Subject: Pocket talking robot for our web shop

Hello,

We sell small gifts and toys online and want a pocket-sized talking robot for children of three and up. It should answer half a dozen spoken commands, repeat what it hears, sing, and dance by gliding forward and spinning on the spot. Its eyes light up, and should not show when they are off. The arms are posed by the child and stay where they are put. Two buttons, each needing less than 2 N, serve children who won't talk to it.

We plan 200,000 a year. With its arms down it must stay within 75 mm wide, 60 mm deep and 95 mm high, and weigh no more than 80 g with its cell, so that it goes out in our smallest parcel.

It runs on one 1.5 V AAA cell (IEC LR03, up to 10.5 x 44.5 mm) and should dance for an hour on it. On a table or hard floor we want 70 to 130 mm/s, and a full spin within 2 seconds. It must not fall on its face when it stands facing down a 10 degree slope.

Returns eat our margin. Most come from parcels that were dropped, broken or floppy arms, and cells put in backward. So it must survive a 1 m fall onto a hard floor and a 5 N push on a fingertip with the arm at the end of its travel, and a reversed cell must do no harm. EN 71-1 and EN 62115 apply: the cell may be reached only with a tool, and the cover's fastener must not get lost.

The ex-works cost has to stay under 4.50 euros, packed. How and where it is made is up to you.

Kind regards,
Head of product

## Design

**What the brief loads**

I aim at 64.5 g, but the pieces add up to an estimated 71 g, so I load with that: the weight is 0.071 x 9.81 = 0.70 N. Three cases govern:

- **Driving.** Climbing 10 degrees takes 0.70 x sin 10 x 12 mm = 1.5 mN m at the wheels. Rolling drag at 5% adds 0.4.
- **Handling.** A 5 N push acts on a fingertip that stands 23 mm out from the arm's hinge.
- **Falling.** A 1 m drop brings 0.70 J.

**One motor that glides and spins**

| Option | For | Against |
|---|---|---|
| Two motors | Steers both ways and reverses | Fits at the width limit, but adds a 4.2 g motor, a second bridge and more wires |
| One motor, both wheels on one axle | Cheapest | Can't spin |
| **One motor and a swinging gear** | Glides one way, spins the other | Never reverses; spins one way only |

The cost limit decides for the third. The right wheel is always geared to the motor. On the left, a gear rides on an arm that pivots on the cross shaft. Running forward, it drives the left output gear directly. When the motor reverses, the shaft drags the arm through 38 degrees and the gear meets an idler instead. The left wheel still rolls ahead while the right one backs. A light spring gives the drag, and a slot in the left side plate stops the arm at both ends.

**Reduction under a 12 mm axle height**

The motor turns at about 6,000 rpm once cell and bridge have taken their share. With 24 mm tyres, 100 mm/s needs 80 rpm, or 75 to 1.

Three stages would need 38-tooth wheels at module 0.4. The last one, 16 mm across its tips, would hang to 4 mm above the floor before any gap or wall. Four stages (26:9 three times, then 28:9) keep the output gear to 11.9 mm, and the belly clears the floor by 4.6 mm.

- **Torque available:** 0.12 mN m x 75 x 0.55 efficiency = 5.0 mN m for both wheels, against the 1.9 needed.
- **Stall:** 0.6 x 0.7 x 75 x 0.55 = 17 mN m. Even at a friction coefficient of 1, the tyres slip at 0.70 x 12 = 8.4 mN m, so on the floor they act as the clutch.
- **Teeth:** stall gives 17.3 / 5.6 mm = 3.1 N. Over a 1.4 mm face, with a form factor of 0.3, that is 3.1 / (1.4 x 0.4 x 0.3) = 18 MPa; acetal yields near 65.
- **Spinning:** the tail roller scrubs sideways. With a third of the weight on it, 0.23 N x 0.3 x 27 mm = 1.9 mN m about the vertical. That costs 1.9 / 19.8 x 12 = 1.2 mN m at the wheels.

**Where a 44.5 mm cell goes**

Only 34.7 mm is free between the wheels, so the cell can't lie there. Above them, the width limit less the arms leaves about 52 mm outside. The 49 mm bay would then force flat, square sides. Upright behind the gearbox, the cell fits a rounded body. It also lies 19.6 mm behind the axle, where it holds the toy back on a downhill slope.

Two ribs beside the plus contact stand 0.55 mm proud of it. The cell's button passes between them; its flat end can't. The cover's screw has a 1.4 mm waist in a 1.6 mm hole, so it stays with the cover. It pulls a brass insert against a 2.4 mm shoulder.

**Arms that stay put**

The child poses the arms, so each joint needs lasting friction. Plain plastic pinched on plastic relaxes; rubber keeps its squeeze better. Each shoulder and each hinge therefore turns against an O-ring with 1 mm cord, squeezed by 0.2 mm. Even 2 g at the fingertips makes only 0.02 N x 23 mm = 0.5 mN m, against an estimated 3 to 10 at the hinge, still to be tested.

The 5 N push bends the shoulder's neck with 5 x 27 mm / 11.4 mm³ = 12 MPa. Pushed sideways, the arm levers on the fork's tips with 5 x 25.5 / 5.6 = 23 N. A prong, taken as a free cantilever, then sees 23 x 5.7 mm / 5.7 mm³ = 23 MPa. ABS yields near 40, but the slot's inner corners are drawn sharp. That notch isn't in the sum, and they need a radius.

**Face and voice**

One LED lights each eye through a milky cup and a black mask with ring-shaped slots. A smoked visor hides them when they are off. Spigots 10.9 mm across centre the cups' 11.2 mm bores on LEDs and eyes.

The speaker sits behind the chest slots. The microphone listens through the back of the head, in a silicone sleeve, well away from the speaker. A tactile switch of 1.6 N lies under each ear button.

**Materials and processes at 200,000 a year**

| Pieces | Material | Process and what it asks |
|---|---|---|
| Shells, cover, rim, headband, ears, arms, knuckles, gearbox case, wheels, caps, baffle, mask | ABS | Injection moulded in colour, no paint; draft and thin, even walls |
| Visor, eye diffuser | PC | Injection moulded; visor gate hidden under the rim |
| Gears, side plates, swing arm, tail roller | Acetal | Injection moulded; gates of the turning pieces sunk or on free ends |
| Tyres; microphone sleeve | TPE; silicone | Injection moulded; pressed |
| Pins, cross shaft; half-axles | C10C; hardened 23MnB4 | Cold headed, nickel plated |
| Contacts | Brass C260 | Stamped, nickel plated |
| Cell spring; drag spring | Spring steel; stainless 304 | Coiled |
| Boards | FR4 | Etched and reflowed |

Acetal side plates let steel shafts run in moulded holes without bushes. Acetal shrinks more than the ABS case, so each plate has one peg in a round hole and one in a slot. Motor, speaker, microphone, switches, screws, O-rings, insert, ribbon and lay pin are bought.

**Wires, assembly and service**

The motor's bridge runs straight off the cell; a converter makes 3.3 V for the rest. The power switch feeds only that converter, and without 3.3 V the bridge is open. Fourteen soldered wires join the units. Those to the rear shell have loops, so it can lie open beside the front one.

The shells part at the axis of shoulders and ears, so gearbox, arms and headset lie down into the front shell:

1. Build the gearbox, plates and wheels; pin the arms to their knuckles.
2. Fit face, speaker and main board in the front shell, and insert, contacts, ribbon, microphone and tail roller in the rear one.
3. Lay in gearbox, headset and arms; solder the wires.
4. Close with four screws from behind; fit cell and cover.

Changing the cell takes one screw, and a ribbon lifts the cell out.

**Check against the brief**

| Target | Verdict |
|---|---|
| 75 x 60 x 95 mm | Met: 66.2 x 50.2 x 85.4, over hands, visor and switch lever |
| 80 g | Met on the 71 g estimate, which is above my own aim of 64.5; to be weighed |
| One AAA, an hour's dancing | Cell fits, with cradles 10.6 across and 48.4 between contacts; 0.4 A x 1 h = 0.4 Ah, to be set against its discharge curve and tested |
| 70 to 130 mm/s | 100 by calculation, less as the cell runs down; 70 needs 4,200 rpm, to be worked out for a tired cell and tested |
| Spin within 2 s | 1.2 s without slip; to be tested |
| 10 degrees facing downhill | Estimated to tip at 11 to 12 with the arms down, sooner with them raised forward; little margin, to be tested. The worst pose must be worked out, and the axle moved forward if it tips by 10 |
| 1 m fall | To be tested; a landing on one wheel worries me most, so the half-axle's bending, 2.7 mm out from its bearing, must be calculated first |
| 5 N on a fingertip | 23 MPa in the fork by calculation, without the notch; to be tested with rounded corners |
| Arms hold their pose | To be tested |
| Buttons under 2 N | Rated 1.6 N, but the switch's tolerance isn't shown; its supplier must guarantee less than 2 |
| Reversed cell | Met as drawn: the flat end, at least 4.3 mm across, can't enter the 4.2 mm gap; so thin a margin is to be tested on moulded shells, and the gap narrowed toward the 3.8 mm button if they can't hold it |
| Tool access, captive fastener | Met: a cross-recess screw, whose 2 mm thread can't fall back through the 1.6 mm hole |
| Rest of EN 71-1 and EN 62115 | To be tested |
| Speech; eyes hidden when off | To be tested |
| 200,000 a year | Served by moulded, headed and stamped pieces |
| 4.50 euros | Not costed; pieces, labour and packing must be priced. Served by one motor, and by one pin and one gear used three times each |

Two open points, and a trade-off I accept:

- Nothing senses a held wheel. The motor then draws about 0.5 A until the timed move ends. Its heating must be checked to EN 62115, or the bridge must cut out on stall.
- Singing with the wheels held can peak at 1 A, above the 0.75 A resettable fuse. Either its trip time proves long enough, or the sound must drop while the motor runs.
- The cheeks beside the tail roller clear the floor by only 1 mm, so carpet is out.

design.py (build123d, millimetres) builds the pieces and their assembly, and ends with product, the parts list, where each made piece names the folder of its shop programs. Its other words: bodies: what moves as one, the first standing still; joins: how the copies of a body hold; joints: a tree, each at 0 in the pose drawn; holds_by: the pair that keeps a setting, or hand, or load; stops: copies that meet at the end of a range; couples: gears, screws, belts and cables; rolls: how it runs on the floor; springs: their two ends; cables: drawn only; order: each copy with the way it comes from, and how far; show: about six seconds of the product at work; along: threaded on before the wire is fixed; yearly: how many are made in a year; spec: the ratings, loads, sizes and flows of such a product; turn: leaves its place by turning; drives: what moves each axis. Part 1 of 3:

FILE: design.py
"""Pocket talking robot: two moulded shells, one motor with a swinging gear, arms posed by hand, one AAA cell."""
import math
from bisect import bisect
from functools import cache
from itertools import accumulate

from build123d import *

# The shells part at y = 0. Left is the robot's own left, at +x.

FRONT, REAR = -1, 1
RIGHT, LEFT = -1, 1
WALL = 1.3
RIB = 1.0
DRAFT = 0.7
ROOT_R = 0.4  # inside corners
FIT = 0.1  # a side, round a piece that only lies in its seat
FILM = 0.05  # between faces that lie on each other or are glued
RUN = 0.2  # on the diameter of a bearing
SNUG = 0.1  # the same under a gear, whose fine teeth bear no more
LEAD = 0.3  # chamfers that lead a shaft or a peg in
GRIP = 0.02  # on the diameter, where a knurled steel shaft is pressed into plastic; the knurl stands 0.1 to 0.15 above that
FAR = 32  # beyond the skin, measured from the seam
OVERRUN = 2  # the skin's bodies run past the seam and are trimmed there
LIP_AT, LIP_H = 0.75, 0.6  # the lap joint along the seam; under the skirt the shells only butt

# Head: a flattened ball
HEAD_R, HEAD_HALF_H, HEAD_Z = 24, 22, 62

# Trunk rows: z, half width, depth to the front, fullness, how far the row dips at the front; last, the depth to the rear
TRUNK = [
    (9, 21.6, 21, 3.3, 0, 23.2),
    (10.4, 22.8, 22.5, 3.4, 0, 24.8),
    (12.5, 23.6, 23.4, 3.4, 0, 25.7),
    (17, 23.9, 23.6, 3.2, 0.8, 26),
    (23, 24, 23.4, 2.9, 3, 25.6),
    (27.5, 23.7, 23.2, 2.7, 4.5, 24.9),
    (31, 23.1, 22.9, 2.6, 4.2, 24.2),
    (35, 22.3, 22.3, 2.5, 3.4, 23.4),
    (40, 21, 20.9, 2.4, 2.4, 22.2),
    (44.5, 19.4, 18.8, 2.3, 1.4, 20.8),
    (47.5, 18, 16.9, 2.2, 0.9, 19.4),
    (51, 15.8, 14.2, 2.1, 0.6, 17.2),
]
# The soft crease between chest and belly sweeps up toward the shoulders: x, z
CREASE = [(0, 25.3), (5, 25.5), (10, 26.1), (14.5, 27.2), (18, 28.8), (20.3, 31), (22, 34)]
CREASE_DEPTH, CREASE_W, CREASE_FADE = 0.7, 1.9, 12  # it dies out over the last 12 before the seam
# Wheel arch rows: z, outer x, depth to the front; last, the depth to the rear
ARCH = [(12.3, 26.5, 22, 16), (15, 26.4, 21.8, 15.8), (19, 26.1, 20.6, 15), (22.5, 25.6, 18.5, 13.8), (25.5, 24.8, 15.7, 12), (28, 23.4, 11.6, 9.6), (30, 21.2, 7.5, 7)]
ARCH_INNER_X, ARCH_FULL = 13.6, 2.8
# Shoulder pad rows: x, bottom z, top z, depth
PAD = [(14, 27, 49.2, 11.5), (18, 28.5, 47.5, 10), (20.5, 30, 46.3, 8.4), (21.4, 31, 45.8, 7.4), (21.8, 32, 45.2, 6.4)]
PAD_FULL = 3.2
SKIRT_Z, SKIRT_X, ARCH_Z = 9.8, 16.9, 12.6
# Belly: a sump for each output gear, and a channel between them
SUMP_Z, SUMP_X0, SUMP_X1, BELLY_WALL = 4.6, 9, 16.6, 1
CHANNEL_Z, CHANNEL_X, CHANNEL_FLARE = 7.5, 7.2, 1
BELLY_DEPTH = {FRONT: 15.8, REAR: 9}
CHEST_SLOTS = [(44.8, 9.6), (42, 6.2), (39.2, 9.6)]  # z, length
CHEST_SLOT_H = 1.4

# Face: half outlines (x, z) from the brow round to the nose
RIM_OUTLINE = [(0, 77), (7.5, 76.2), (14, 73.7), (19, 69.3), (21.4, 63), (20.4, 57.2), (17, 52.7), (11.5, 50.3), (5.5, 50.1), (0, 50.4)]
VISOR_OUTLINE = [(0, 75.1), (7.2, 74.4), (13.4, 72.2), (17.9, 68.4), (19.9, 63), (19, 58), (16, 54.3), (11.2, 52.5), (6.6, 52.8), (3.4, 54.1), (1.4, 55.1), (0, 55.3)]
WELL_OUTLINE = [(0, 75.8), (7.3, 75.1), (13.7, 72.8), (18.4, 68.8), (20.5, 63), (19.6, 57.7), (16.4, 53.7), (11.3, 51.8), (6.2, 52.1), (2.8, 53.1), (0, 53.6)]
WELL_Y, WELL_WALL = -9.6, 1.1  # the floor behind the face
RIM_PROUD, RIM_SEAT = 0.7, 0.55  # these and the next are depths under the head's skin, but the proud ones are heights over it
VISOR_PROUD, VISOR_BACK, MASK_BACK, DIFFUSER_BACK = 0.2, 1.75, 2.8, 4
RIM_EDGE_R, VISOR_BACK_Y = 0.35, -10.6  # the visor ends here at its sides
RIM_PEG_D, RIM_PEG_Z, RIM_PEG_END = 1.3, 51.5, -17
EYE_X, EYE_Z, EYE_D, EYE_LINE, EYE_GAP = 9.9, 63.5, 10.8, 1.3, 1
CUP_D, CUP_BORE, LED_HOLE_D = 13.4, 11.2, 6  # light cups behind the eyes
CUP_SPIGOT_D, CUP_SPIGOT_H = 10.9, 1.5  # a ring on the floor behind the face centres each cup on its LED and its eye

# Ears, headband and power switch
EAR_X, EAR_Z, EAR_TILT = 21.5, 72.3, 20
EAR_R, EAR_FLARE, EAR_DEPTH, EAR_WALL = 7.6, 22, 5.6, 1.1
EAR_LAND = 0.7  # at its foot
EAR_FOOT_R = EAR_R + (EAR_DEPTH - EAR_LAND) * math.tan(math.radians(EAR_FLARE))
BUTTON_D, BUTTON_PROUD, BUTTON_FLANGE_D, BUTTON_FLANGE_T = 8.6, 0.8, 10.6, 0.9
BUTTON_PLAY = 0.2  # over its flange, so that the surround never holds the switch down
EAR_BOARD_D, EAR_BOARD_FLAT, EAR_WIRE_GAP, BOARD_T = 16, 6.6, 2.6, 0.8  # the flat keys the board
BAND_HALF, BAND_PROUD, BAND_END, BAND_EDGE_R = 4.5, 0.6, 16.5, 0.4
BAND_TIP_X, BAND_TIP_R = 14.8, 14  # its ends are hollowed round the ears, and left blunt
BAND_FLANGE_HALF, BAND_FLANGE_X, BAND_FLANGE_AT, BAND_END_AT = 6, 11.3, 2.2, 0.95  # the last two are depths under the skin
BAND_RIB_X = 7
EAR_KEY_W, EAR_KEY_R, EAR_KEY_L = 2, 9, 1.4  # a key under each end of the band is cemented into a notch of the ear
SWITCH_RIBS = [(-9.8, -8.8), (-3.4, -1.2)]  # from x to x: they hold the switch in the band
STRAP_BRIDGE, STRAP_SLOT = 1.8, 2.4
SWITCH_X, SWITCH_Z, SWITCH_TILT = -6.1, 78.6, -16  # the underside of its body

# Shoulders and arms; the arm's sizes are measured from its hinge pin
SHOULDER_X, SHOULDER_Z = 24.8, 40
ARM_SWING = 10
ARM_SPREAD = 80
KNUCKLE_D, KNUCKLE_BASE, KNUCKLE_TIP = 9.4, -2.9, 4.4
STUB_D, STUB_L, STUB_FLANGE_D, STUB_FLANGE_T, STUB_CORE_D, SHOULDER_WALL = 6.4, 2.8, 8, 1.1, 2.6, 2.5
SHOULDER_RING_D, CORD, RING_GROOVE_W, SQUEEZE = 5, 1, 1.3, 0.2  # O-rings give the friction that keeps an arm posed
RING_GROOVE_X = PAD[-1][0] - SHOULDER_WALL / 2 - SHOULDER_X
PIN_D, PIN_L, PIN_HEAD_D, PIN_HEAD_H = 1.5, 8.6, 2.2, 0.5
TONGUE_R, TONGUE_T, RING_POCKET_D, RING_POCKET_H = 2.5, 3.6, 3.9, 0.6
FORK_W = TONGUE_T - RING_POCKET_H + CORD - SQUEEZE  # the tongue lies on the front prong, the O-ring in its pocket on the rear one
FORK_FLARE_X, FORK_FLARE = 3.1, 25  # the prongs' tips lead the ring in
UPPER_ARM = [(0.3, -5), (4, -4.3), (5.2, -9), (1.4, -9)]  # x, z
UPPER_ARM_T = 4.5
ELBOW_Z, ELBOW_D, ELBOW_X0, ELBOW_X1, ELBOW_BEND = -9, 4.8, 0.2, 6.2, 45
PALM_X, ARM_PARTING, ARM_WALL = 1.7, 3.5, 1.1
# Forearm rows: distance from the elbow, half width, height over the parting
FOREARM = [(1, 1.9, 1.5), (2, 2.8, 2.3), (3.2, 3.4, 2.9), (5.5, 4.1, 3.6), (9, 4.4, 4.1), (12, 4.2, 3.9), (14, 3.7, 3.1), (15.2, 2.9, 1.9)]
FOREARM_FULL = 2.4
WRIST_PAD_AT, WRIST_PAD_X, WRIST_PAD_L, WRIST_PAD_W = 9.2, 8.3, 4.4, 3.4
FINGERS = [(2.3, 3, 17.4), (0, 0, 19.4), (-2.3, -3, 17.8)]  # across at the root, across at the tip, reach
FINGER_ROOT, FINGER_ROOT_R, FINGER_TIP_R, FINGER_CURL = 14, 1.5, 1.2, 0.5

# Wheels and tail roller
AXLE = (-8, 12)  # y, z
WHEEL_D, TRACK_HALF, TYRE_W = 24, 19.8, 3.1
TYRE_BORE = 18.5  # stretched onto the rim
WHEEL_RIM_D, WHEEL_FLANGE_D, WHEEL_HUB_D, WHEEL_HUB_END, WHEEL_WEB_T = 19, 20.2, 4.2, 3, 1.2
WHEEL_FLANGE_T, WHEEL_BOSS_D, WHEEL_BOSS_H = 0.5, 7, 0.4  # the boss stands between wheel and sump
WHEEL_BACK = -TYRE_W / 2 - WHEEL_FLANGE_T - WHEEL_BOSS_H
CAP_D, CAP_H = 20.6, 2.8
ROLLER_Y, ROLLER_D, ROLLER_W = 19, 7, 2.2
ROLLER_GATE_R, ROLLER_DIMPLE_D = 1.75, 1.2
CHEEK_X0, CHEEK_X1, CHEEK_R = 1.3, 4.2, 2.5

# Gear train, greased: 9 to 26 three times and 9 to 28 give 75 to 1
MODULE, PRESSURE_ANGLE, BACKLASH = 0.4, 20, 0.12
CLOSE = 0.05  # the centres stand so much nearer than nominal, because the bearings' play lets the gears part
IDLER_SLACK = 0.1  # idler and output gear, whose teeth overlap most, stand so much further apart
PINION_TEETH, GEAR_TEETH, OUTPUT_TEETH, IDLER_TEETH = 9, 26, 28, 24
TOOTH_FORMS = {PINION_TEETH: (0.4, 0.85, 1.4), GEAR_TEETH: (-0.3, 1, 1.25), OUTPUT_TEETH: (-0.15, 1, 1.4), IDLER_TEETH: (0, 1, 1.4)}  # shift, addendum, dedendum
GEAR_W, PINION_W, LONG_PINION_W, END_PLAY, SHAFT_PLAY = 1.4, 1.8, 2.6, 0.1, 0.3
GATE_R, DIMPLE_D, DIMPLE_H = 3, 1.7, 0.35  # a dimple keeps the stub of each gate under its running face
GEAR_PIN_D, LAY_PIN_L, SWING_PIN_L = 1, 12, 6.8
LAY_PIN_X = -4  # its inner end
CROSS_SHAFT_D, CROSS_SHAFT_L, CROSS_MIDDLE_D = 1.2, 32, 1.6  # its gears are pressed up to the thicker middle
CROSS_HUB_D, CROSS_HUB_L = 2.6, 6  # the cross gear's hub reaches through the web, which keeps the shaft in line while the plates go on
AXLE_D, AXLE_X0, AXLE_L, AXLE_END_D = 2, 7.2, 15.4, 1.7  # the wheel is pressed up to the step, which lies in the tyre's plane
COLLAR_D, COLLAR_T, OUTPUT_HUB_D, OUTPUT_HUB_L = 3.4, 0.6, 3.5, 3  # the axle's collar lies behind the side plate
IDLER_W, IDLER_PIN_D, IDLER_SEAT_D, IDLER_HEAD_D, IDLER_HEAD_H = 1.5, 2, 1.5, 3, 0.5
CROSS_REACH, CROSS_ANGLE, MOTOR_ANGLE = 14.4, 56, 177
SWING = -38  # the swinging gear's throw about the cross shaft: halfway it is clear of both output gear and idler
SWING_ARM_W, SWING_ARM_T, SWING_HUB_D, SWING_HUB_L = 3.6, 1.7, 3.3, 5.8
DRAG_SPRING_D, DRAG_SPRING_WIRE, DRAG_SPRING_FREE = 2.2, 0.2, 11.1  # 0.4 N on the swing arm, so that the cross shaft drags it along
MOTOR_D, MOTOR_FLATS, MOTOR_L, MOTOR_SHAFT_D = 10, 8, 15, 1  # a flat M20 can
MOTOR_BOSS_D, MOTOR_BOSS_H, MOTOR_TAB, MOTOR_TAB_AT = 3.8, 0.6, 1.3, 3.4

# Gearbox
CASE_FRONT, CASE_REAR, CASE_BOTTOM, CASE_TOP, CASE_STEP_Y, CASE_STEP_Z = -17.3, 4.2, 8.8, 30.2, -11.5, 25.9
CASE_HEEL = 3.3  # its rear wall stands here at the foot, clear of the minus contact's tab
CASE_OUTLINE = [(-12, CASE_BOTTOM), (CASE_HEEL, CASE_BOTTOM), (CASE_HEEL, 17), (CASE_REAR, 19), (CASE_REAR, CASE_TOP), (-9.6, CASE_TOP), (CASE_STEP_Y, 28),
                (CASE_STEP_Y, CASE_STEP_Z), (-14.4, CASE_STEP_Z), (CASE_FRONT, 23), (CASE_FRONT, 14.3)]  # y, z
CASE_HALF, WEB_X0, WEB_X1, SIDE_PLATE_T = 14.3, -7.5, -6.4, 1
CASE_WALL = {RIGHT: WALL, LEFT: 1.6}  # at the web
CASE_SCREWS = {RIGHT: [(2.4, 14.6), (-8.6, 28)], LEFT: [(-17.1, 14.6), (2.1, 28.1)]}  # the first of each side stands in a lobe
CASE_PEGS = {RIGHT: [(1.2, 11.5), (-14.4, 23.1)], LEFT: [(-1.1, 28.3), (1.2, 11.5)]}  # the first of each side goes into a round hole, the second into a slot
CASE_PEG_D, CASE_PEG_L, CASE_LOBE_D = 1.5, 2.6, 4.1
PEG_FLOAT, LAY_PIN_FLOAT = 0.2, 0.1  # case and plates shrink differently: second pegs and lay pin have so much room each way along their slots
NOTCH_TOP = 27.2
IDLER_NOTCH = [(-15, 15.6), (-9, 15.6), (-9, NOTCH_TOP), (-19, NOTCH_TOP), (-19, 17.6)]  # the left end is open over the idler
WIRE_NOTCH = [(-13.8, 23), (-9, 23), (-9, NOTCH_TOP), (-13.8, NOTCH_TOP)]  # and, deeper, where the motor's wires leave
GEAR_ROOM_R, SLEEVE_L, POST_D, CROSS_POST_D = 5.7, 10, 4.2, 5.8
MOTOR_SEAT = 0.02  # a side, at the foot of its sleeve
MOTOR_STOP, MOTOR_STOP_D, MOTOR_PLAY = (-14.45, 14.85), 1.4, 0.2  # a post of the left side plate keeps the motor in its sleeve
BOSS_END_X, SHAFT_BOSS_D, AXLE_BOSS_D, PLATE_LEAD = 17.1, 3.2, 4.2, 0.5

# Screws and their bosses
SCREW_D, SCREW_L, PILOT_D, BOSS_D, HEAD_BORE_D, SCREW_SEAT_Y, PILOT_END_Y = 2, 8, 1.6, 4.2, 4.2, 2.6, -14
SHELL_SCREWS = [(-17, 56.5), (17, 56.5), (-14.2, 36.5), (14.2, 36.5)]  # x, z
SMALL_SCREW_D, SMALL_SCREW_L, SMALL_PILOT_D, SMALL_BOSS_D = 1.7, 6, 1.3, 3.5

# Cell bay for one IEC LR03 (AAA), and its cover
CELL_D, CELL_L, CELL_Y = 10.3, 44.3, 11.6
BAY_HALF, BAY_FLOOR_HALF, BAY_Y, BAY_Z0, BAY_Z1, BAY_WALL = 6.5, 3.4, 6.1, 14.4, 63.4, 1.2
CRADLES_Z = (27, 52)
CONTACT_T, CONTACT_W, CONTACT_L, CONTACT_TAB_W, CONTACT_TAB_END = 0.3, 12.4, 9.6, 2, 3.6
# The plus contact lies sunk between two ribs. An LR03's button (3.8 wide at most, 0.8 high at least) reaches it; its flat end (4.3 at least) can't
PLUS_W, PLUS_SLOT, PLUS_RECESS = 3.8, 4.2, 0.55
PLUS_BEND_Y, PLUS_BEND_R, PLUS_RAMP, PLUS_RAMP_L = 16.4, 0.6, 25, 2.8  # its end is bent away, and leads the button in
SPRING_D, SPRING_WIRE, SPRING_FREE = 5.5, 0.5, 7
SPRING_L = BAY_Z1 - BAY_Z0 - 2 * CONTACT_T - CELL_L
RIBBON_W, RIBBON_T, RIBBON_Z, RIBBON_TAIL_Y = 5, 0.2, 58, 20  # it runs under the cell, and pulls it out
COVER_HALF, COVER_Z0, COVER_Z1, COVER_GAP = 7.7, 13.2, 64.7, 0.15  # the cover lies on a ledge all round the bay
COVER_SEAT_Y, COVER_SCREW_Z, COVER_EAR_R = 19.6, 68, 3.5
COVER_TAB_W, COVER_TAB_Y, COVER_TAB_L = 6.5, 23.9, 1.3
COVER_SCREW_L, COVER_WAIST_D, COVER_WAIST_L, COVER_HOLE_D = 6, 1.4, 3.5, 1.6  # its thread can't fall back through the cover
INSERT_D, INSERT_L, INSERT_Y, INSERT_BOSS_D = 3, 3, 17.2, 5.6  # sunk so deep that the screw comes free with the cover still shut

# Boards and sound
MAIN_BOARD_W, MAIN_BOARD_H, MAIN_BOARD_Y, MAIN_BOARD_Z = 27, 26, -3.6, 61
MAIN_BOARD_SCREWS, MAIN_BOARD_HOLE_D = [(0, 10), (0, -7)], 1.9
SPEAKER_Y, SPEAKER_Z = -13.1, 37.2
SPEAKER_RING_BORE, CONE_ROOM, BAFFLE_T = 19.4, 0.7, 1.2  # the ring seals the baffle to the chest, round all three slots
BAFFLE_PORT = (3, 44, 2)  # x, z, side: a square seen through the top slot
BAFFLE_HOLES, BAFFLE_HOLE_D = [(-5.4, -1.4), (-1.8, -1.4), (1.8, -1.4), (5.4, -1.4), (-3.6, -4.8), (0, -4.8), (3.6, -4.8)], 2.4
MIC_X, MIC_Z, MIC_Y, MIC_HOLE_D, MIC_SLEEVE_D, MIC_SLEEVE_L = 8, 72, 10.4, 1.5, 7.8, 3.8
MIC_POCKET_D, MIC_SLEEVE_BORE = 7.5, 5.9  # the sleeve's wall is squeezed by a fifth

# Bought units
SPEAKER_D, SPEAKER_H, SPEAKER_RIM, SPEAKER_RIM_H, SPEAKER_TRAY, SPEAKER_FLOOR, SPEAKER_CUP, SPEAKER_VENT = 20, 4, 1.6, 0.5, 2, 14.6, 10, 1.6
MIC_D, MIC_H, MIC_CLOTH_D, MIC_PORT, MIC_PITCH, MIC_PAD, MIC_SKIN = 6, 2.7, 4.4, 0.8, 2.2, 1.3, 0.2
SWITCH_L, SWITCH_W, SWITCH_H, SWITCH_LEVER, SWITCH_TRAVEL, SWITCH_PITCH, SWITCH_PIN_L = 8.5, 3.7, 3.5, 3, 2, 2.5, 3.2
LEVER_L, LEVER_W, LEVER_ROOM = 2, 1.5, 0.5
TACT_W, TACT_H, TACT_BODY_H, TACT_PLUNGER_D, TACT_TRAVEL = 6, 2.5, 1.9, 3, 0.25
TACT_LEGS = (7.5, 4.5)

BASE = (Align.CENTER, Align.CENTER, Align.MIN)
TOP = (Align.CENTER, Align.CENTER, Align.MAX)
LEAN = math.tan(math.radians(DRAFT))


# ---------------------------------------------------------------- places

def polar(centre, reach, angle):
    return centre[0] + reach * math.cos(math.radians(angle)), centre[1] + reach * math.sin(math.radians(angle))


def bearing(a, b):
    return math.degrees(math.atan2(b[1] - a[1], b[0] - a[0]))


def apex(a, to_a, b, to_b):
    """The point at these distances from a and b, left of the line from a to b."""
    base = math.dist(a, b)
    return polar(a, to_a, bearing(a, b) + math.degrees(math.acos((to_a**2 + base**2 - to_b**2) / (2 * to_a * base))))


def meshed(centre, count, mate, mate_count, mate_angle):
    """The angle at which a gear's tooth must stand to mesh with its mate."""
    line = bearing(mate, centre)
    return line + 180 + (180 - (mate_angle - line) * mate_count) / count


def centres(count, mate_count):
    return MODULE * ((count + mate_count) / 2 + TOOTH_FORMS[count][0] + TOOTH_FORMS[mate_count][0]) - CLOSE


STAGE = centres(PINION_TEETH, GEAR_TEETH)
CROSS = polar(AXLE, CROSS_REACH, CROSS_ANGLE)
LAYSHAFT = apex(AXLE, centres(PINION_TEETH, OUTPUT_TEETH), CROSS, STAGE)  # also the swinging gear's place going forward
SWUNG = polar(CROSS, STAGE, bearing(CROSS, LAYSHAFT) + SWING)  # its place in reverse
IDLER = apex(AXLE, centres(OUTPUT_TEETH, IDLER_TEETH) + IDLER_SLACK, SWUNG, centres(PINION_TEETH, IDLER_TEETH))
MOTOR = polar(LAYSHAFT, STAGE, MOTOR_ANGLE)
GEAR_STEP = (GEAR_W + PINION_W + END_PLAY) / 2  # from one gear's plane to the next
OUTPUT_X = CASE_HALF - END_PLAY  # the outer faces of the last gears
THIRD_X = OUTPUT_X - GEAR_W - PINION_W  # the inner faces of the last compound gears
CROSS_GEAR_X = GEAR_STEP - THIRD_X  # the inner face of the cross gear's wheel
CROSS_HUB_X = CROSS_GEAR_X + CROSS_HUB_L
SWING_ARM_X = THIRD_X - 2 * END_PLAY  # where the swing arm rubs on the cross pinion
DRAG_SPRING_L = SWING_ARM_X - SWING_HUB_L - CROSS_HUB_X
IDLER_HEAD_X = BOSS_END_X - IDLER_HEAD_H
SWITCH_PLACE = Pos(SWITCH_X, 0, SWITCH_Z) * Rot(0, SWITCH_TILT, 0)
FOREARM_PLANE = Plane((ARM_PARTING, 0, ELBOW_Z), x_dir=(0, -math.sin(math.radians(ELBOW_BEND)), -math.cos(math.radians(ELBOW_BEND))), z_dir=(1, 0, 0))


def ear_plane(hand):
    tilt = math.radians(EAR_TILT)
    return Plane((hand * EAR_X, 0, EAR_Z), x_dir=(0, hand, 0), z_dir=(hand * math.cos(tilt), 0, math.sin(tilt)))


def on_shaft(x, centre, way=1, angle=0):
    """A place on a shaft that lies along x; its z points the given way."""
    return Location(Plane((x, *centre), x_dir=(0, *polar((0, 0), 1, angle)), z_dir=(way, 0, 0)))


def facing(x, y, z, side):
    """A place whose z points to the front or the rear."""
    return Location(Plane((x, y, z), x_dir=(1, 0, 0), z_dir=(0, side, 0)))


# ---------------------------------------------------------------- plain solids

def block(x0, x1, y0, y1, z0, z1):
    return Solid.make_box(abs(x1 - x0), abs(y1 - y0), abs(z1 - z0), Plane((min(x0, x1), min(y0, y1), min(z0, z1))))


def rod(start, end, d, draft=0):
    """A round bar or hole, d across at its start; with draft it grows toward its end."""
    way = Vector(end) - Vector(start)
    plane = Plane(start, z_dir=way)
    if draft:
        return Solid.make_cone(d / 2, d / 2 + way.length * math.tan(math.radians(draft)), way.length, plane)
    return Solid.make_cylinder(d / 2, way.length, plane)


def rod_x(centre, x0, x1, d, draft=0):
    return rod((x0, *centre), (x1, *centre), d, draft)


def rod_y(x, z, y0, y1, d, draft=0):
    return rod((x, y0, z), (x, y1, z), d, draft)


def grown(points, by):
    """A polygon with all its sides moved outward."""
    before, after = points[-1:] + points[:-1], points[1:] + points[:1]
    way = math.copysign(1, sum(p[0] * q[1] - q[0] * p[1] for p, q in zip(points, after)))
    corners = [(p, bearing(a, p), (bearing(p, b) - bearing(a, p) + 180) % 360 - 180) for a, p, b in zip(before, points, after)]
    return [polar(p, by / math.cos(math.radians(turn / 2)), heading + turn / 2 - 90 * way) for p, heading, turn in corners]


def rectangle(a0, a1, b0, b1):
    return [(a0, b0), (a1, b0), (a1, b1), (a0, b1)]


def both_sides(half):
    """An outline from its left half."""
    return half + [(-x, z) for x, z in half[::-1] if x]


def ruled(*sections):
    """A solid with flat faces between polygons, each a list of points in space."""
    wires = [Wire.make_polygon(points) for points in sections]
    walls = [Face(Wire.make_polygon([a[k - 1], a[k], b[k], b[k - 1]])) for a, b in zip(sections, sections[1:]) for k in range(len(a))]
    return Solid(Shell([Face(wires[0]), *walls, Face(wires[-1])])).fix()


def prism_y(points, y0, y1, draft=DRAFT):
    """An (x, z) outline at y0, drawn to y1; with draft it grows that way."""
    far = grown(points, abs(y1 - y0) * math.tan(math.radians(draft)))
    return ruled([(x, y0, z) for x, z in points], [(x, y1, z) for x, z in far])


def prism_x(points, x0, x1, draft=0):
    """A (y, z) outline at x0, drawn to x1; with draft it grows that way."""
    far = grown(points, abs(x1 - x0) * math.tan(math.radians(draft)))
    return ruled([(x0, y, z) for y, z in points], [(x1, y, z) for y, z in far])


def turned(profile):
    """A solid of revolution about z from (r, z) corners."""
    with BuildPart() as body:
        with BuildSketch(Plane.XZ):
            Polygon(*profile, align=None)
        revolve(axis=Axis.Z)
    return body.part.solid()


def bore(d, length, lead=LEAD):
    """A hole with a lead-in at its lower end."""
    return turned([(0, 0), (d / 2 + lead, 0), (d / 2, lead), (d / 2, length), (0, length)])


def bore_x(centre, x0, x1, d, lead=LEAD):
    """A hole along x with a lead-in at x0."""
    return on_shaft(x0, centre, math.copysign(1, x1 - x0)) * bore(d, abs(x1 - x0), lead)


def dimple(x, z=0, d=DIMPLE_D):
    """The hollow round a gate, in a face that looks down."""
    return Solid.make_cone(d / 2, d / 2 - DIMPLE_H / 2, DIMPLE_H, Plane((x, 0, z)))


# ---------------------------------------------------------------- the skin

def eased(rows, at):
    """The row at a place between the given rows, on curves that never overshoot them."""
    steps = [b[0] - a[0] for a, b in zip(rows, rows[1:])]
    rates = [[(v - u) / h for u, v in zip(a, b)] for a, b, h in zip(rows, rows[1:], steps)]
    slopes = [rates[0], *([2 * p * q / (p + q) if p * q > 0 else 0 for p, q in zip(a, b)] for a, b in zip(rates, rates[1:])), rates[-1]]
    k = min(max(bisect([r[0] for r in rows], at) - 1, 0), len(steps) - 1)
    t, h = (at - rows[k][0]) / steps[k], steps[k]
    return [(1 + 2 * t) * (1 - t) ** 2 * a + t * (1 - t) ** 2 * h * p + t * t * (3 - 2 * t) * b + t * t * (t - 1) * h * q
            for a, b, p, q in zip(rows[k], rows[k + 1], slopes[k], slopes[k + 1])]


def bow(low, high, depth, full, start, lean, spans):
    """Evenly spaced (across, depth) points on half a rounded outline that stands on depth = start. Fullness 2 is an ellipse."""
    middle, half, rise = (low + high) / 2, (high - low) / 2, depth - start
    turns = [k * math.pi / 400 for k in range(401)]
    heights = [math.sin(t) ** (2 / full) if 0 < k < 400 else 0 for k, t in enumerate(turns)]
    fine = [(middle + (half - lean * (start + rise * h)) * math.copysign(abs(math.cos(t)) ** (2 / full), math.cos(t)), start + rise * h) for t, h in zip(turns, heights)]
    run = [0, *accumulate(math.dist(a, b) for a, b in zip(fine, fine[1:]))]
    spots = [(bisect(run, s := run[-1] * k / spans) - 1, s) for k in range(1, spans)]
    between = [tuple(u + (v - u) * (s - run[i]) / (run[i + 1] - run[i]) for u, v in zip(fine[i], fine[i + 1])) for i, s in spots]
    return [fine[0], *between, fine[-1]], run[-1] / spans


def lofted(rows, place, inset=0, trim=(0, 0), count=14, spans=16, start=-OVERRUN, lean=0.02, skirt=0):
    """Half a sculpted body through rows (along, low, high, depth, fullness, dip), lying inset under its skin.
    place turns (along, across, depth) into a point; trim shortens the two ends; a skirt carries the sides on below start."""
    first, last, wires = rows[0][0] + trim[0], rows[-1][0] - trim[1], []
    for k in range(count):
        at = first + (last - first) * k / (count - 1)
        _, low, high, depth, full, dip = eased(rows, at)
        behind, ahead = eased(rows, max(at - 1, rows[0][0])), eased(rows, min(at + 1, rows[-1][0]))
        sunk = [inset * min(math.hypot(1, (ahead[i] - behind[i]) / (ahead[0] - behind[0])), 1.5) for i in (1, 2, 3)]
        outline, span = bow(low + sunk[0], high - sunk[1], depth - sunk[2], full, start, lean, spans)
        spot = lambda across, deep: Vector(place(at - dip * deep / depth, across, deep))
        ways = [(spot(-lean, way) - spot(0, 0)) * span for way in (1, -1)]
        points = [spot(*p) for p in outline]
        curve = Edge.make_spline(points, ways, parameters=list(range(len(points))), scale=False)
        tuck = 0 if inset else skirt / 12
        below = [spot(outline[-1][0] + tuck, start - skirt), spot(outline[0][0] - tuck, start - skirt)] if skirt else []
        corners = [points[-1], *below, points[0]]
        wires.append(Wire([curve, *(Edge.make_line(a, b) for a, b in zip(corners, corners[1:]))]))
    return Solid.make_loft(wires)


@cache
def head(inset):
    """The head's ball, inset under its skin; negative stands proud of it."""
    with BuildPart() as ball:
        with BuildSketch(Plane.YZ):
            with Locations((0, HEAD_Z)):
                Ellipse(HEAD_R - inset, HEAD_HALF_H - inset)
            split(bisect_by=Plane.YZ)
        revolve(axis=Axis.Z)
    return ball.part.solid()


def crown(inset, half):
    """The head's outline at the seam, inset, drawn straight to the front and the rear."""
    with BuildPart() as arch:
        with BuildSketch(Plane.XZ):
            with Locations((0, HEAD_Z)):
                Ellipse(HEAD_R - inset, HEAD_HALF_H - inset)
        extrude(amount=half, both=True)
    return arch.part.solid()


def belly(side, inset):
    slant = math.atan2(CHANNEL_Z - SUMP_Z, SUMP_X0 - CHANNEL_X)
    end = BELLY_DEPTH[side] - inset

    def outline(depth, flare):
        t = inset + depth * LEAN
        shift = t * math.tan(slant / 2)
        x0 = SUMP_X0 + shift + flare / math.sin(slant)
        x1 = CHANNEL_X + shift + flare / math.sin(slant) - flare / 2 / math.tan(slant)
        half = [(x1, CHANNEL_Z + t + flare / 2), (x0, SUMP_Z + t), (SUMP_X1 - t, SUMP_Z + t), (SUMP_X1 - t, ARCH_Z - 0.4)]
        return [(x, side * depth, z) for x, z in both_sides(half)]

    return ruled(outline(-OVERRUN, 0), outline(end - CHANNEL_FLARE, 0), outline(end, CHANNEL_FLARE))


def underside(side, inset):
    """What lies below the skirt and the wheel arches, which are open underneath."""
    half = [(SKIRT_X - inset, SKIRT_Z + inset), (SKIRT_X - inset, ARCH_Z), (FAR, ARCH_Z), (FAR, 0)]
    return prism_y(grown(both_sides(half), -2 * OVERRUN * LEAN), -2 * OVERRUN * side, FAR * side)


def creased(z, x, depth):
    """A point of the trunk's front, drawn in along the crease."""
    off = (z - eased(CREASE, min(abs(x), CREASE[-1][0]))[1]) / CREASE_W
    return x, FRONT * (depth - CREASE_DEPTH * math.exp(-off * off) * min(max(depth / CREASE_FADE, 0), 1)), z


@cache
def skin(side, inset=0):
    """The front or rear half of head and trunk as one solid, inset under the outside."""
    front = side == FRONT
    upright = lambda z, x, depth: (x, side * depth, z)
    rows = [(z, -half, half, ahead if front else behind, full, dip * front) for z, half, ahead, full, dip, behind in TRUNK]
    trunk = lofted(rows, creased, inset, count=43, spans=32) if front else lofted(rows, upright, inset, count=26)
    arch = lofted([(z, ARCH_INNER_X, x, ahead if front else behind, ARCH_FULL, 0) for z, x, ahead, behind in ARCH], upright, inset)
    pad = lofted([(*row, PAD_FULL, 0.1) for row in PAD], lambda x, z, depth: (x, side * depth, z), inset, trim=(0, inset), count=12)
    ball = head(inset).rotate(Axis.Z, 0 if front else 180) & block(-FAR, FAR, -OVERRUN * side * 0.9, FAR * side, 0, 3 * FAR)
    body = trunk.fuse(arch, arch.mirror(Plane.YZ)).fuse(pad, pad.mirror(Plane.YZ)).fuse(ball)
    return body.cut(underside(side, inset)).fuse(belly(side, min(inset, BELLY_WALL))).solid()


def face_curve(half, y, grow=0):
    points = both_sides(half)
    normals = [bearing(a, b) + 90 for a, b in zip(points[-1:] + points[:-1], points[1:] + points[:1])]
    moved = [polar(p, grow, normal) for p, normal in zip(points, normals)]
    return Wire([Edge.make_spline([(x, y, z) for x, z in moved], periodic=True)])


def face_prism(half, grow=0, back=WELL_Y, draft=0):
    """One of the face's outlines, drawn forward from back."""
    if draft:
        return Solid.make_loft([face_curve(half, back, grow), face_curve(half, -FAR, grow + (FAR + back) * LEAN)], ruled=True)
    return Solid.extrude(Face(face_curve(half, back, grow)), (0, -FAR - back, 0))


def cup_spigot():
    r = CUP_SPIGOT_D / 2
    return turned([(r - RIB, 0), (r, 0), (r, CUP_SPIGOT_H - LEAD), (r - LEAD, CUP_SPIGOT_H), (r - RIB, CUP_SPIGOT_H)])


def ear_socket(hand, gap=FIT):
    flare = math.tan(math.radians(EAR_FLARE))
    deep = EAR_DEPTH + gap / 2
    return ear_plane(hand).location * turned([(0, 2), (EAR_R + gap - 2 * flare, 2), (EAR_R + gap + deep * flare, -deep), (0, -deep)])


def seam_openings(side):
    """What the two shells leave open between them: ears, headband, shoulders and axles."""
    band = block(-BAND_END, BAND_END, -BAND_HALF - FIT, BAND_HALF + FIT, EAR_Z + 3, 3 * FAR).cut(crown(BAND_FLANGE_AT + RIB + FILM, FAR))
    openings = [band]
    for hand in (RIGHT, LEFT):
        openings += [ear_socket(hand), rod_x((0, SHOULDER_Z), hand * (PAD[-1][0] - SHOULDER_WALL - 0.5), hand * SHOULDER_X, SHOULDER_RING_D + 2 * (CORD - SQUEEZE))]
        openings.append(rod_x((0, SHOULDER_Z), hand * (PAD[-1][0] + FILM / 2), hand * FAR, KNUCKLE_D + 2 * RUN))
        if side == FRONT:
            inner, outer, r = hand * (CASE_HALF + SIDE_PLATE_T), hand * (SKIRT_X + 0.5), AXLE_BOSS_D / 2 + FIT
            openings.append(rod_x(AXLE, inner, outer, 2 * r).fuse(block(inner, outer, AXLE[0], OVERRUN, AXLE[1] - r, AXLE[1] + r)))
    return openings


def screw_columns(y0, y1, d, draft=DRAFT):
    return [rod_y(x, z, y0, y1, d, draft) for x, z in SHELL_SCREWS]


def seam_ribs(side):
    """Ribs that both shells have: behind the ears, round the shoulders' stubs, under the headband, round the power switch."""
    flat = lambda place, points: [((p := (place * Pos(u, v, w)).position).X, p.Z) for u, v, w in points]
    seat, ribs = -EAR_DEPTH - 2 * FIT, []
    for hand in (RIGHT, LEFT):
        outline = flat(ear_plane(hand).location, [(0, v, w) for v, w in rectangle(-9, 11, seat - WALL, seat)])
        ribs.append(prism_y(outline, side * EAR_WIRE_GAP, side * FAR))
        x0, x1 = sorted((hand * (PAD[-1][0] - SHOULDER_WALL), hand * FAR))
        ribs.append(prism_y(rectangle(x0, x1, SHOULDER_Z - KNUCKLE_D / 2, SHOULDER_Z + KNUCKLE_D), -OVERRUN * side, side * FAR))
    saddles = [flat(SWITCH_PLACE, [(u, 0, w) for u, w in rectangle(way * (SWITCH_L / 2 - RIB), way * (SWITCH_L / 2 + RIB), -RIB, 2)]) for way in (-1, 1)]
    with BuildPart() as under_band:
        for depth in (-2 * OVERRUN, FAR):
            inset = BAND_FLANGE_AT + RIB + FILM + (BAND_FLANGE_HALF - depth) * LEAN
            with BuildSketch(Plane.XZ.offset(-side * depth)):
                with Locations((0, HEAD_Z)):
                    Ellipse(HEAD_R - inset, HEAD_HALF_H - inset)
        loft(ruled=True)
    for outline in [*saddles, rectangle(BAND_RIB_X - RIB / 2, BAND_RIB_X + RIB / 2, 77.4, HEAD_Z + HEAD_HALF_H)]:
        ribs.append(prism_y(outline, -OVERRUN * side, side * (FAR - 1)) & under_band.part)
    return ribs


def switch_pocket(gap=FIT, below=0, above=0):
    return SWITCH_PLACE * block(-SWITCH_L / 2 - gap, SWITCH_L / 2 + gap, -SWITCH_W / 2 - gap, SWITCH_W / 2 + gap, -below, SWITCH_H + above)


def bay(grow=0):
    """The pocket for the cell, open to the rear, with bevelled corners at its floor."""
    def outline(y, half, lean):
        return [(x, y, z) for x, z in grown(rectangle(-half, half, BAY_Z0, BAY_Z1), grow + lean)]
    bevel, floor, shift = BAY_HALF - BAY_FLOOR_HALF, BAY_Y - grow, 0.4 * grow
    knee = BAY_Y + bevel - shift
    return ruled(outline(floor, BAY_FLOOR_HALF - grow + shift, (floor - CELL_Y) * LEAN), outline(knee, BAY_HALF, (knee - CELL_Y) * LEAN), outline(FAR, BAY_HALF, (FAR - CELL_Y) * LEAN))


def cover_ear(y, grow=0):
    """The tongue at the cover's top that takes its screw, drawn rearward from y."""
    r = COVER_EAR_R + grow
    return rod_y(0, COVER_SCREW_Z, y, FAR, 2 * r, DRAFT).fuse(prism_y(rectangle(-r + 0.1, r - 0.1, BAY_Z1 - 1, COVER_SCREW_Z), y, FAR))


def cover_strip(grow=0, floor=0):
    """The cover's outline, from the inner side of the rear skin outward; floor lowers it."""
    strip = prism_y(grown(rectangle(-COVER_HALF, COVER_HALF, COVER_Z0, COVER_Z1), grow), CELL_Y, FAR, 0)
    return strip.cut(Pos(0, -floor, 0) * skin(REAR, WALL))


def tab_slot():
    """The room for the cover's tab behind the skin, open to the front."""
    half = COVER_TAB_W / 2 + 0.2
    return prism_y(rectangle(-half, half, COVER_Z0 - COVER_TAB_L - 0.2, COVER_Z0), COVER_TAB_Y + 0.1, BAY_Y - 2 * BAY_WALL)


def tab_notch():
    """The tab's way to that room, through the ledge."""
    half = COVER_TAB_W / 2 + 0.2
    return block(-half, half, COVER_TAB_Y - RIB - 0.7, FAR, COVER_Z0, BAY_Z0 + 0.2)


def plus_ramp(z, x0, x1):
    """What lies under a line that runs along the bay's upper wall at z, and rises with the plus contact's end."""
    knee = (PLUS_BEND_Y, z)
    end = polar(knee, PLUS_RAMP_L + RIB, PLUS_RAMP)
    return prism_x([polar(knee, -RIB, PLUS_RAMP), end, (end[0], z - 2 * RIB), (PLUS_BEND_Y, z - 2 * RIB)], x0, x1)


def plus_rib(hand):
    """It keeps a cell that is put in backward off the plus contact."""
    x0, x1 = sorted((hand * PLUS_SLOT / 2, hand * (PLUS_SLOT / 2 + RIB)))
    low = BAY_Z1 - CONTACT_T - PLUS_RECESS
    outline = grown(rectangle(x0, x1, low, BAY_Z1 + RIB), (CELL_Y - COVER_SEAT_Y) * LEAN)
    return prism_y(outline, COVER_SEAT_Y, BAY_Y - 1).cut(plus_ramp(low, -BAY_HALF, BAY_HALF))


def cradle(z, y0, y1, half):
    """A rib across the bay, hollowed for the cell."""
    return prism_y(rectangle(-half, half, z - RIB / 2, z + RIB / 2), y0, y1).cut(rod((0, CELL_Y, BAY_Z0), (0, CELL_Y, BAY_Z1), CELL_D + 0.3))


def cheek(hand):
    """A keel under the tail that rises toward the seam."""
    centre, root, top = (ROLLER_Y, ROLLER_D / 2), BELLY_DEPTH[REAR] - 0.5, SKIRT_Z + 0.9
    with BuildPart() as keel:
        with BuildSketch(Plane.YZ):
            with BuildLine():
                ramp = polar(centre, CHEEK_R, 235)
                Polyline(ramp, (root - 1.5, CHANNEL_Z + 0.4), (root, CHANNEL_Z + 0.9), (root, top), (ROLLER_Y + CHEEK_R, top), polar(centre, CHEEK_R, 0))
                ThreePointArc(polar(centre, CHEEK_R, 0), polar(centre, CHEEK_R, -60), ramp)
            make_face()
        extrude(amount=2 * CHEEK_X1, both=True)
        x0, x1 = sorted((hand * CHEEK_X0, hand * CHEEK_X1))
        add(prism_y(rectangle(x0, x1, 0, 2 * top), ROLLER_Y + CHEEK_R + 0.1, 0, 0.6), mode=Mode.INTERSECT)
    return keel.part


# ---------------------------------------------------------------- shells and covers

def make_front_shell():
    with BuildPart() as room:
        add(skin(FRONT, WALL))
        add(face_prism(WELL_OUTLINE, WELL_WALL, WELL_Y + WELL_WALL, draft=True), mode=Mode.SUBTRACT)
        add(seam_ribs(FRONT), mode=Mode.SUBTRACT)
        add(screw_columns(LIP_H + FIT, -FAR, BOSS_D), mode=Mode.SUBTRACT)
        add([rod_y(x, MAIN_BOARD_Z + z, MAIN_BOARD_Y - BOARD_T, WELL_Y, SMALL_BOSS_D, DRAFT) for x, z in MAIN_BOARD_SCREWS], mode=Mode.SUBTRACT)
        # speaker ring
        add(rod_y(0, SPEAKER_Z, SPEAKER_Y - RIB, -FAR, SPEAKER_RING_BORE + 2 * RIB, DRAFT).cut(rod_y(0, SPEAKER_Z, SPEAKER_Y - RIB, -FAR, SPEAKER_RING_BORE, -DRAFT)), mode=Mode.SUBTRACT)
        # stepped ribs that hold the gearbox down
        for x, z in SHELL_SCREWS[2:]:
            add(prism_y(rectangle(x - RIB / 2, x + RIB / 2, CASE_TOP + FIT, z), CASE_STEP_Y + 4.6, -FAR), mode=Mode.SUBTRACT)
            add(prism_y(rectangle(x - RIB / 2, x + RIB / 2, CASE_STEP_Z + RIB, z), CASE_STEP_Y - FIT, -FAR), mode=Mode.SUBTRACT)
    with BuildPart() as shell:
        add(skin(FRONT) & block(-FAR, FAR, -FAR, 0, 0, 3 * FAR))
        add(skin(FRONT, LIP_AT) & block(-FAR, FAR, -0.5, LIP_H, SKIRT_Z + 0.5, 3 * FAR))
        add(room.part, mode=Mode.SUBTRACT)
        add(screw_columns(LIP_H + FIT, 0, BOSS_D - 0.3))  # they butt on the rear shell's columns
        add(face_prism(RIM_OUTLINE, FIT, WELL_Y + 1).cut(head(RIM_SEAT)), mode=Mode.SUBTRACT)
        add(face_prism(WELL_OUTLINE, draft=True), mode=Mode.SUBTRACT)
        add(seam_openings(FRONT), mode=Mode.SUBTRACT)
        add(switch_pocket(), mode=Mode.SUBTRACT)
        add(rod_y(0, RIM_PEG_Z, RIM_PEG_END + 1, -FAR, RIM_PEG_D + 2 * FIT), mode=Mode.SUBTRACT)
        add([rod_y(x, EYE_Z, WELL_Y - 1, WELL_Y + 2, LED_HOLE_D) for x in (-EYE_X, EYE_X)], mode=Mode.SUBTRACT)
        add([facing(x, WELL_Y, EYE_Z, FRONT) * cup_spigot() for x in (-EYE_X, EYE_X)])
        add([rod_y(x, MAIN_BOARD_Z + z, WELL_Y - 1, MAIN_BOARD_Y, SMALL_PILOT_D) for x, z in MAIN_BOARD_SCREWS], mode=Mode.SUBTRACT)
        add(screw_columns(LIP_H + FIT, PILOT_END_Y, PILOT_D + FILM, -DRAFT), mode=Mode.SUBTRACT)
        with BuildSketch(Plane.XZ.offset(-SPEAKER_Y + RIB + 0.5)):
            for z, length in CHEST_SLOTS:
                with Locations((0, z)):
                    SlotOverall(length, CHEST_SLOT_H)
        extrude(amount=FAR, mode=Mode.SUBTRACT)
    return shell.part

def make_rear_shell():
    with BuildPart() as room:
        add(skin(REAR, WALL))
        add(bay(BAY_WALL), mode=Mode.SUBTRACT)
        add(cover_ear(COVER_SEAT_Y - BAY_WALL, BAY_WALL), mode=Mode.SUBTRACT)
        add(cover_strip(BAY_WALL, WALL), mode=Mode.SUBTRACT)
        # the insert's boss, tied to the bay
        front = INSERT_Y - INSERT_L - LEAD
        add(rod_y(0, COVER_SCREW_Z, front, COVER_SEAT_Y, INSERT_BOSS_D, DRAFT), mode=Mode.SUBTRACT)
        add(prism_y(rectangle(-PLUS_SLOT / 2 - 0.3, PLUS_SLOT / 2 + 0.3, BAY_Z1, COVER_SCREW_Z), front, COVER_SEAT_Y), mode=Mode.SUBTRACT)
        add(seam_ribs(REAR), mode=Mode.SUBTRACT)
        add(screw_columns(0, FAR, HEAD_BORE_D + 2 * RIB + 0.2), mode=Mode.SUBTRACT)
        add(rod_y(MIC_X, MIC_Z, MIC_Y, FAR, MIC_SLEEVE_D + 2 * RIB, DRAFT), mode=Mode.SUBTRACT)
        for hand in (RIGHT, LEFT):
            # the floor behind each wheel, and a pad that keeps the gearbox forward
            x0, x1 = sorted((hand * (SKIRT_X - WALL - 0.4), hand * FAR))
            add(prism_y(rectangle(x0, x1, SKIRT_Z + WALL - 0.2, ARCH_Z + WALL), AXLE[0] + WHEEL_D / 2 + 1.5, FAR), mode=Mode.SUBTRACT)
            x = hand * (BAY_FLOOR_HALF - RIB)
            add(prism_y(rectangle(x - RIB / 2, x + RIB / 2, LAYSHAFT[1] + 1, CROSS[1] + 2), CASE_REAR + FIT, BAY_Y), mode=Mode.SUBTRACT)
    with BuildPart() as pocket:
        add(bay())
        add(cover_ear(COVER_SEAT_Y))
        add([cradle(z, CELL_Y + 0.4, BAY_Y - 1, BAY_HALF + 0.5) for z in CRADLES_Z], mode=Mode.SUBTRACT)
        add(plus_ramp(BAY_Z1 + FILM, -PLUS_SLOT / 2, PLUS_SLOT / 2))
        for hand in (RIGHT, LEFT):
            add(plus_rib(hand), mode=Mode.SUBTRACT)
            x0, x1 = sorted((hand * (CELL_D / 2 + 0.2), hand * (BAY_HALF + 0.5)))
            z = BAY_Z0 + CONTACT_T + 0.2  # ledges that keep the minus contact against the lower wall
            add(prism_y(rectangle(x0, x1, z, z + RIB), BAY_Y + CONTACT_L, BAY_Y - 1), mode=Mode.SUBTRACT)
    with BuildPart() as shell:
        add(skin(REAR) & block(-FAR, FAR, 0, FAR, 0, 3 * FAR))
        add(skin(REAR, LIP_AT - FIT) & block(-FAR, FAR, -0.5, LIP_H + FIT, SKIRT_Z + 0.5 - FIT, 3 * FAR), mode=Mode.SUBTRACT)
        add(room.part, mode=Mode.SUBTRACT)
        add([cheek(hand) for hand in (RIGHT, LEFT)])
        add(rod_x((ROLLER_Y, ROLLER_D / 2), -2 * CHEEK_X1, 2 * CHEEK_X1, PIN_D - GRIP), mode=Mode.SUBTRACT)
        add(cover_strip(), mode=Mode.SUBTRACT)
        add(pocket.part, mode=Mode.SUBTRACT)
        add(seam_openings(REAR), mode=Mode.SUBTRACT)
        add(switch_pocket(), mode=Mode.SUBTRACT)
        add(screw_columns(SCREW_SEAT_Y, FAR, HEAD_BORE_D), mode=Mode.SUBTRACT)
        add(screw_columns(0, FAR, SCREW_D + 0.2, 0), mode=Mode.SUBTRACT)
        # room for the cover's tab, and windows for the solder tabs
        add([tab_slot(), tab_notch()], mode=Mode.SUBTRACT)
        for z0, z1 in ((BAY_Z0, BAY_Z0 + RIB), (BAY_Z1 - RIB, BAY_Z1 - 0.05)):
            add(block(-CONTACT_TAB_W / 2 - 0.1, CONTACT_TAB_W / 2 + 0.1, BAY_Y - 2 * BAY_WALL, BAY_Y + 1, z0, z1), mode=Mode.SUBTRACT)
        # the insert is heat-set from the inside, up to a shoulder that takes the screw's pull
        add(facing(0, front, COVER_SCREW_Z, REAR) * bore(INSERT_D, INSERT_Y - front), mode=Mode.SUBTRACT)
        add(facing(0, COVER_SEAT_Y, COVER_SCREW_Z, FRONT) * bore(SCREW_D + RUN, COVER_SEAT_Y - INSERT_Y), mode=Mode.SUBTRACT)
        # microphone pocket and sound hole
        add(rod_y(MIC_X, MIC_Z, MIC_Y, MIC_Y + MIC_SLEEVE_L, MIC_POCKET_D, -DRAFT), mode=Mode.SUBTRACT)
        add(rod_y(MIC_X, MIC_Z, MIC_Y, FAR, MIC_D, -DRAFT) & head(WALL + FILM), mode=Mode.SUBTRACT)
        add(rod_y(MIC_X, MIC_Z, MIC_Y, FAR, MIC_HOLE_D), mode=Mode.SUBTRACT)
    return shell.part


def make_battery_cover():
    # A strip of the rear skin, with a tab below, a captive screw above and two ribs on the cell
    with BuildPart() as cover:
        add(cover_ear(COVER_SEAT_Y, -COVER_GAP))
        add(prism_y(grown(rectangle(-COVER_HALF, COVER_HALF, COVER_Z0, COVER_Z1), -COVER_GAP), CELL_Y, FAR, 0))
        add(skin(REAR, WALL), mode=Mode.SUBTRACT)
        add([cradle(z, CELL_Y + 2, FAR, BAY_HALF - 0.5) for z in CRADLES_Z])
        add(rod_y(0, COVER_SCREW_Z, COVER_SEAT_Y, FAR, 2 * (COVER_EAR_R - COVER_GAP) - 0.3, DRAFT))
        half, root = COVER_TAB_W / 2, COVER_Z0 + COVER_GAP
        add(block(-half, half, COVER_TAB_Y - RIB, FAR, root, root + WALL))
        add(block(-half, half, COVER_TAB_Y - RIB, COVER_TAB_Y, COVER_Z0 - COVER_TAB_L, root + 0.5))
        add(skin(REAR), mode=Mode.INTERSECT)
        add(rod_y(0, COVER_SCREW_Z, COVER_SEAT_Y + RIB, FAR, HEAD_BORE_D), mode=Mode.SUBTRACT)
        add(rod_y(0, COVER_SCREW_Z, COVER_SEAT_Y - 1, FAR, COVER_HOLE_D), mode=Mode.SUBTRACT)
    return cover.part


def make_visor_rim():
    with BuildPart() as rim:
        add(face_prism(RIM_OUTLINE, 0, WELL_Y + 1))
        add(face_prism(VISOR_OUTLINE, 0, WELL_Y + 2), mode=Mode.SUBTRACT)
        add(head(RIM_SEAT - FILM), mode=Mode.SUBTRACT)
        add(head(-RIM_PROUD), mode=Mode.INTERSECT)
        fillet([e for e in rim.edges() if e.length > EYE_D], RIM_EDGE_R)
        add(rod_y(0, RIM_PEG_Z, RIM_PEG_END, -FAR, RIM_PEG_D) & head(0))
    return rim.part


def make_visor():
    with BuildPart() as visor:
        add(face_prism(WELL_OUTLINE, -FIT, VISOR_BACK_Y) & head(RIM_SEAT))  # the flange under the rim
        add(face_prism(VISOR_OUTLINE, -FIT, VISOR_BACK_Y - 1) & head(-VISOR_PROUD))
        add(head(VISOR_BACK), mode=Mode.SUBTRACT)
    return visor.part


def make_eye_mask():
    with BuildPart() as mask:
        add(face_prism(WELL_OUTLINE, -FIT, WELL_Y - FILM) & head(VISOR_BACK + FILM))
        add(head(MASK_BACK), mode=Mode.SUBTRACT)
        with BuildSketch(Plane.XZ):
            with Locations((-EYE_X, EYE_Z), (EYE_X, EYE_Z)):
                Circle(EYE_D / 2)
                Circle(EYE_D / 2 - EYE_LINE, mode=Mode.SUBTRACT)
                Rectangle(EYE_GAP, EYE_D + 1, mode=Mode.SUBTRACT)
                Rectangle(EYE_D + 1, EYE_GAP, mode=Mode.SUBTRACT)
        extrude(amount=FAR, mode=Mode.SUBTRACT)
    return mask.part


def make_eye_diffuser():
    # Two milky cups, each round one LED, that stand on the floor behind the face
    with BuildPart() as diffuser:
        add([rod_y(x, EYE_Z, WELL_Y, -FAR, CUP_D, -DRAFT) for x in (-EYE_X, EYE_X)])
        add(prism_y(rectangle(-EYE_X, EYE_X, EYE_Z - 0.7, EYE_Z + 0.7), WELL_Y, -FAR, -0.5))
        add(head(MASK_BACK + FILM), mode=Mode.INTERSECT)
        add([rod_y(x, EYE_Z, WELL_Y + 1, -FAR, CUP_BORE, -DRAFT) & head(DIFFUSER_BACK) for x in (-EYE_X, EYE_X)], mode=Mode.SUBTRACT)
    return diffuser.part


def ear_key(hand):
    """It lies on the notch's floor, and its heel behind the ear's foot."""
    foot, end = (ear_plane(LEFT).from_local_coords((0, EAR_KEY_R + FILM, w - EAR_DEPTH)) for w in (0, EAR_KEY_L))
    heel = foot.X - FIT
    outline = [(heel - RIB, end.Z + 2), (heel - RIB, foot.Z - 0.6), (heel, foot.Z - 0.6), (heel, foot.Z), (foot.X, foot.Z), (end.X, end.Z), (end.X, end.Z + 0.8)]
    return prism_y([(hand * x, z) for x, z in outline], -EAR_KEY_W / 2, EAR_KEY_W / 2, 0)


def make_headband():
    wide, high = HEAD_R + BAND_PROUD, HEAD_HALF_H + BAND_PROUD
    swell = Matrix([[wide, 0, 0, 0], [0, wide, 0, 0], [0, 0, high, 0]])  # a ball drawn out to the head's shape
    with BuildPart() as hollow:
        add(crown(BAND_PROUD, BAND_HALF - WALL))
        add([block(x0, x1, -FAR, FAR, EAR_Z, 3 * FAR).cut(switch_pocket(FILM, SWITCH_H, RIB)) for x0, x1 in SWITCH_RIBS], mode=Mode.SUBTRACT)
    with BuildPart() as band:
        add(Pos(0, 0, HEAD_Z) * Solid.make_sphere(1, Plane((0, 0, 0), x_dir=(0, 0, -1), z_dir=(0, 1, 0))).transform_geometry(swell))
        add(block(-BAND_END + FIT, BAND_END - FIT, -BAND_HALF, BAND_HALF, EAR_Z + 3, 3 * FAR), mode=Mode.INTERSECT)
        fillet([e for e in band.edges() if e.length > BAND_END and e.center().Z > HEAD_Z + HEAD_HALF_H - RIB], BAND_EDGE_R)
        add(crown(BAND_FLANGE_AT, BAND_FLANGE_HALF) & block(-BAND_FLANGE_X, BAND_FLANGE_X, -FAR, FAR, EAR_Z, 3 * FAR))
        add(crown(BAND_FLANGE_AT + RIB, FAR), mode=Mode.SUBTRACT)
        add(hollow.part, mode=Mode.SUBTRACT)
        for hand in (RIGHT, LEFT):
            add(crown(BAND_END_AT, FAR) & block(hand * BAND_FLANGE_X, hand * FAR, -FAR, FAR, EAR_Z, 3 * FAR), mode=Mode.SUBTRACT)
            add(ear_socket(hand), mode=Mode.SUBTRACT)
            add(rod((x := hand * (BAND_TIP_X + BAND_TIP_R), 0, EAR_Z), (x, 0, 3 * FAR), 2 * BAND_TIP_R), mode=Mode.SUBTRACT)
            add(ear_key(hand))
            add(block(hand * STRAP_BRIDGE / 2, hand * (STRAP_BRIDGE / 2 + STRAP_SLOT), -STRAP_SLOT / 2, STRAP_SLOT / 2, EAR_Z, 3 * FAR), mode=Mode.SUBTRACT)
        x, half = (SWITCH_PLACE * Pos(0, 0, SWITCH_H + 1)).position.X, (LEVER_L + SWITCH_TRAVEL) / 2 + LEVER_ROOM + 0.1
        add(block(x - half, x + half, -LEVER_W / 2 - LEVER_ROOM, LEVER_W / 2 + LEVER_ROOM, EAR_Z, 3 * FAR), mode=Mode.SUBTRACT)
    return band.part


def make_ear_surround():
    base, board = EAR_FOOT_R, BOARD_T - EAR_DEPTH
    hole, seat = BUTTON_D / 2 + 0.15, EAR_BOARD_D / 2 + FIT
    cone = turned([(0, -EAR_DEPTH), (base - 0.5, -EAR_DEPTH), (EAR_R - 0.5, 0), (0, 0)])
    with BuildPart() as surround:
        with BuildSketch(Plane.XZ) as profile:
            Polygon((hole, 0), (hole, -EAR_WALL), (EAR_R - 0.8, -EAR_WALL), (seat - 0.6, board), (seat, board), (seat, -EAR_DEPTH),
                    (base, -EAR_DEPTH), (base, EAR_LAND - EAR_DEPTH), (EAR_R, 0), align=None)
            fillet(profile.vertices().group_by(Axis.Y)[-1].sort_by(Axis.X)[-1], 0.5)
        revolve(axis=Axis.Z)
        # a flat for the board, and a lug that lies between the shells' ribs
        add(block(-seat * 0.6, seat * 0.6, -EAR_BOARD_FLAT - FIT, -base, -EAR_DEPTH, -0.6) & cone)
        add(block(FIT - EAR_WIRE_GAP, EAR_WIRE_GAP - FIT, -EAR_BOARD_FLAT - FIT, -seat, -EAR_DEPTH - RIB, -EAR_DEPTH))
        add(block(-EAR_KEY_W / 2 - FILM, EAR_KEY_W / 2 + FILM, EAR_KEY_R, FAR, -FAR, 0), mode=Mode.SUBTRACT)  # the notch for the headband's key
    return surround.part


EAR_SWITCH_Z = BOARD_T - EAR_DEPTH  # the ear board's face, under the ear's own


def make_ear_button():
    r, top, stem = BUTTON_D / 2, -EAR_WALL - BUTTON_PLAY, EAR_SWITCH_Z + TACT_H
    flange = top - BUTTON_FLANGE_T
    with BuildPart() as button:
        with BuildSketch(Plane.XZ):
            with BuildLine():
                TangentArc((0, BUTTON_PROUD), (r, 0.1), tangent=(1, 0))
                Polyline((r, 0.1), (r, top), (BUTTON_FLANGE_D / 2, top), (BUTTON_FLANGE_D / 2, flange), (r - RIB, flange), (r - RIB, -0.6),
                         (0.9, -0.4), (0.9, stem), (0, stem), (0, BUTTON_PROUD))
            make_face()
        revolve(axis=Axis.Z)
    return button.part


# ---------------------------------------------------------------- arms

def tongue_edges(r):
    """Where the tongue's inner and outer edges leave a circle round the pin, on their way to the upper arm."""
    return [polar((0, 0), r, bearing((0, 0), corner) + way * math.degrees(math.acos(TONGUE_R / math.hypot(*corner)))) for corner, way in zip(UPPER_ARM, (-1, 1))]
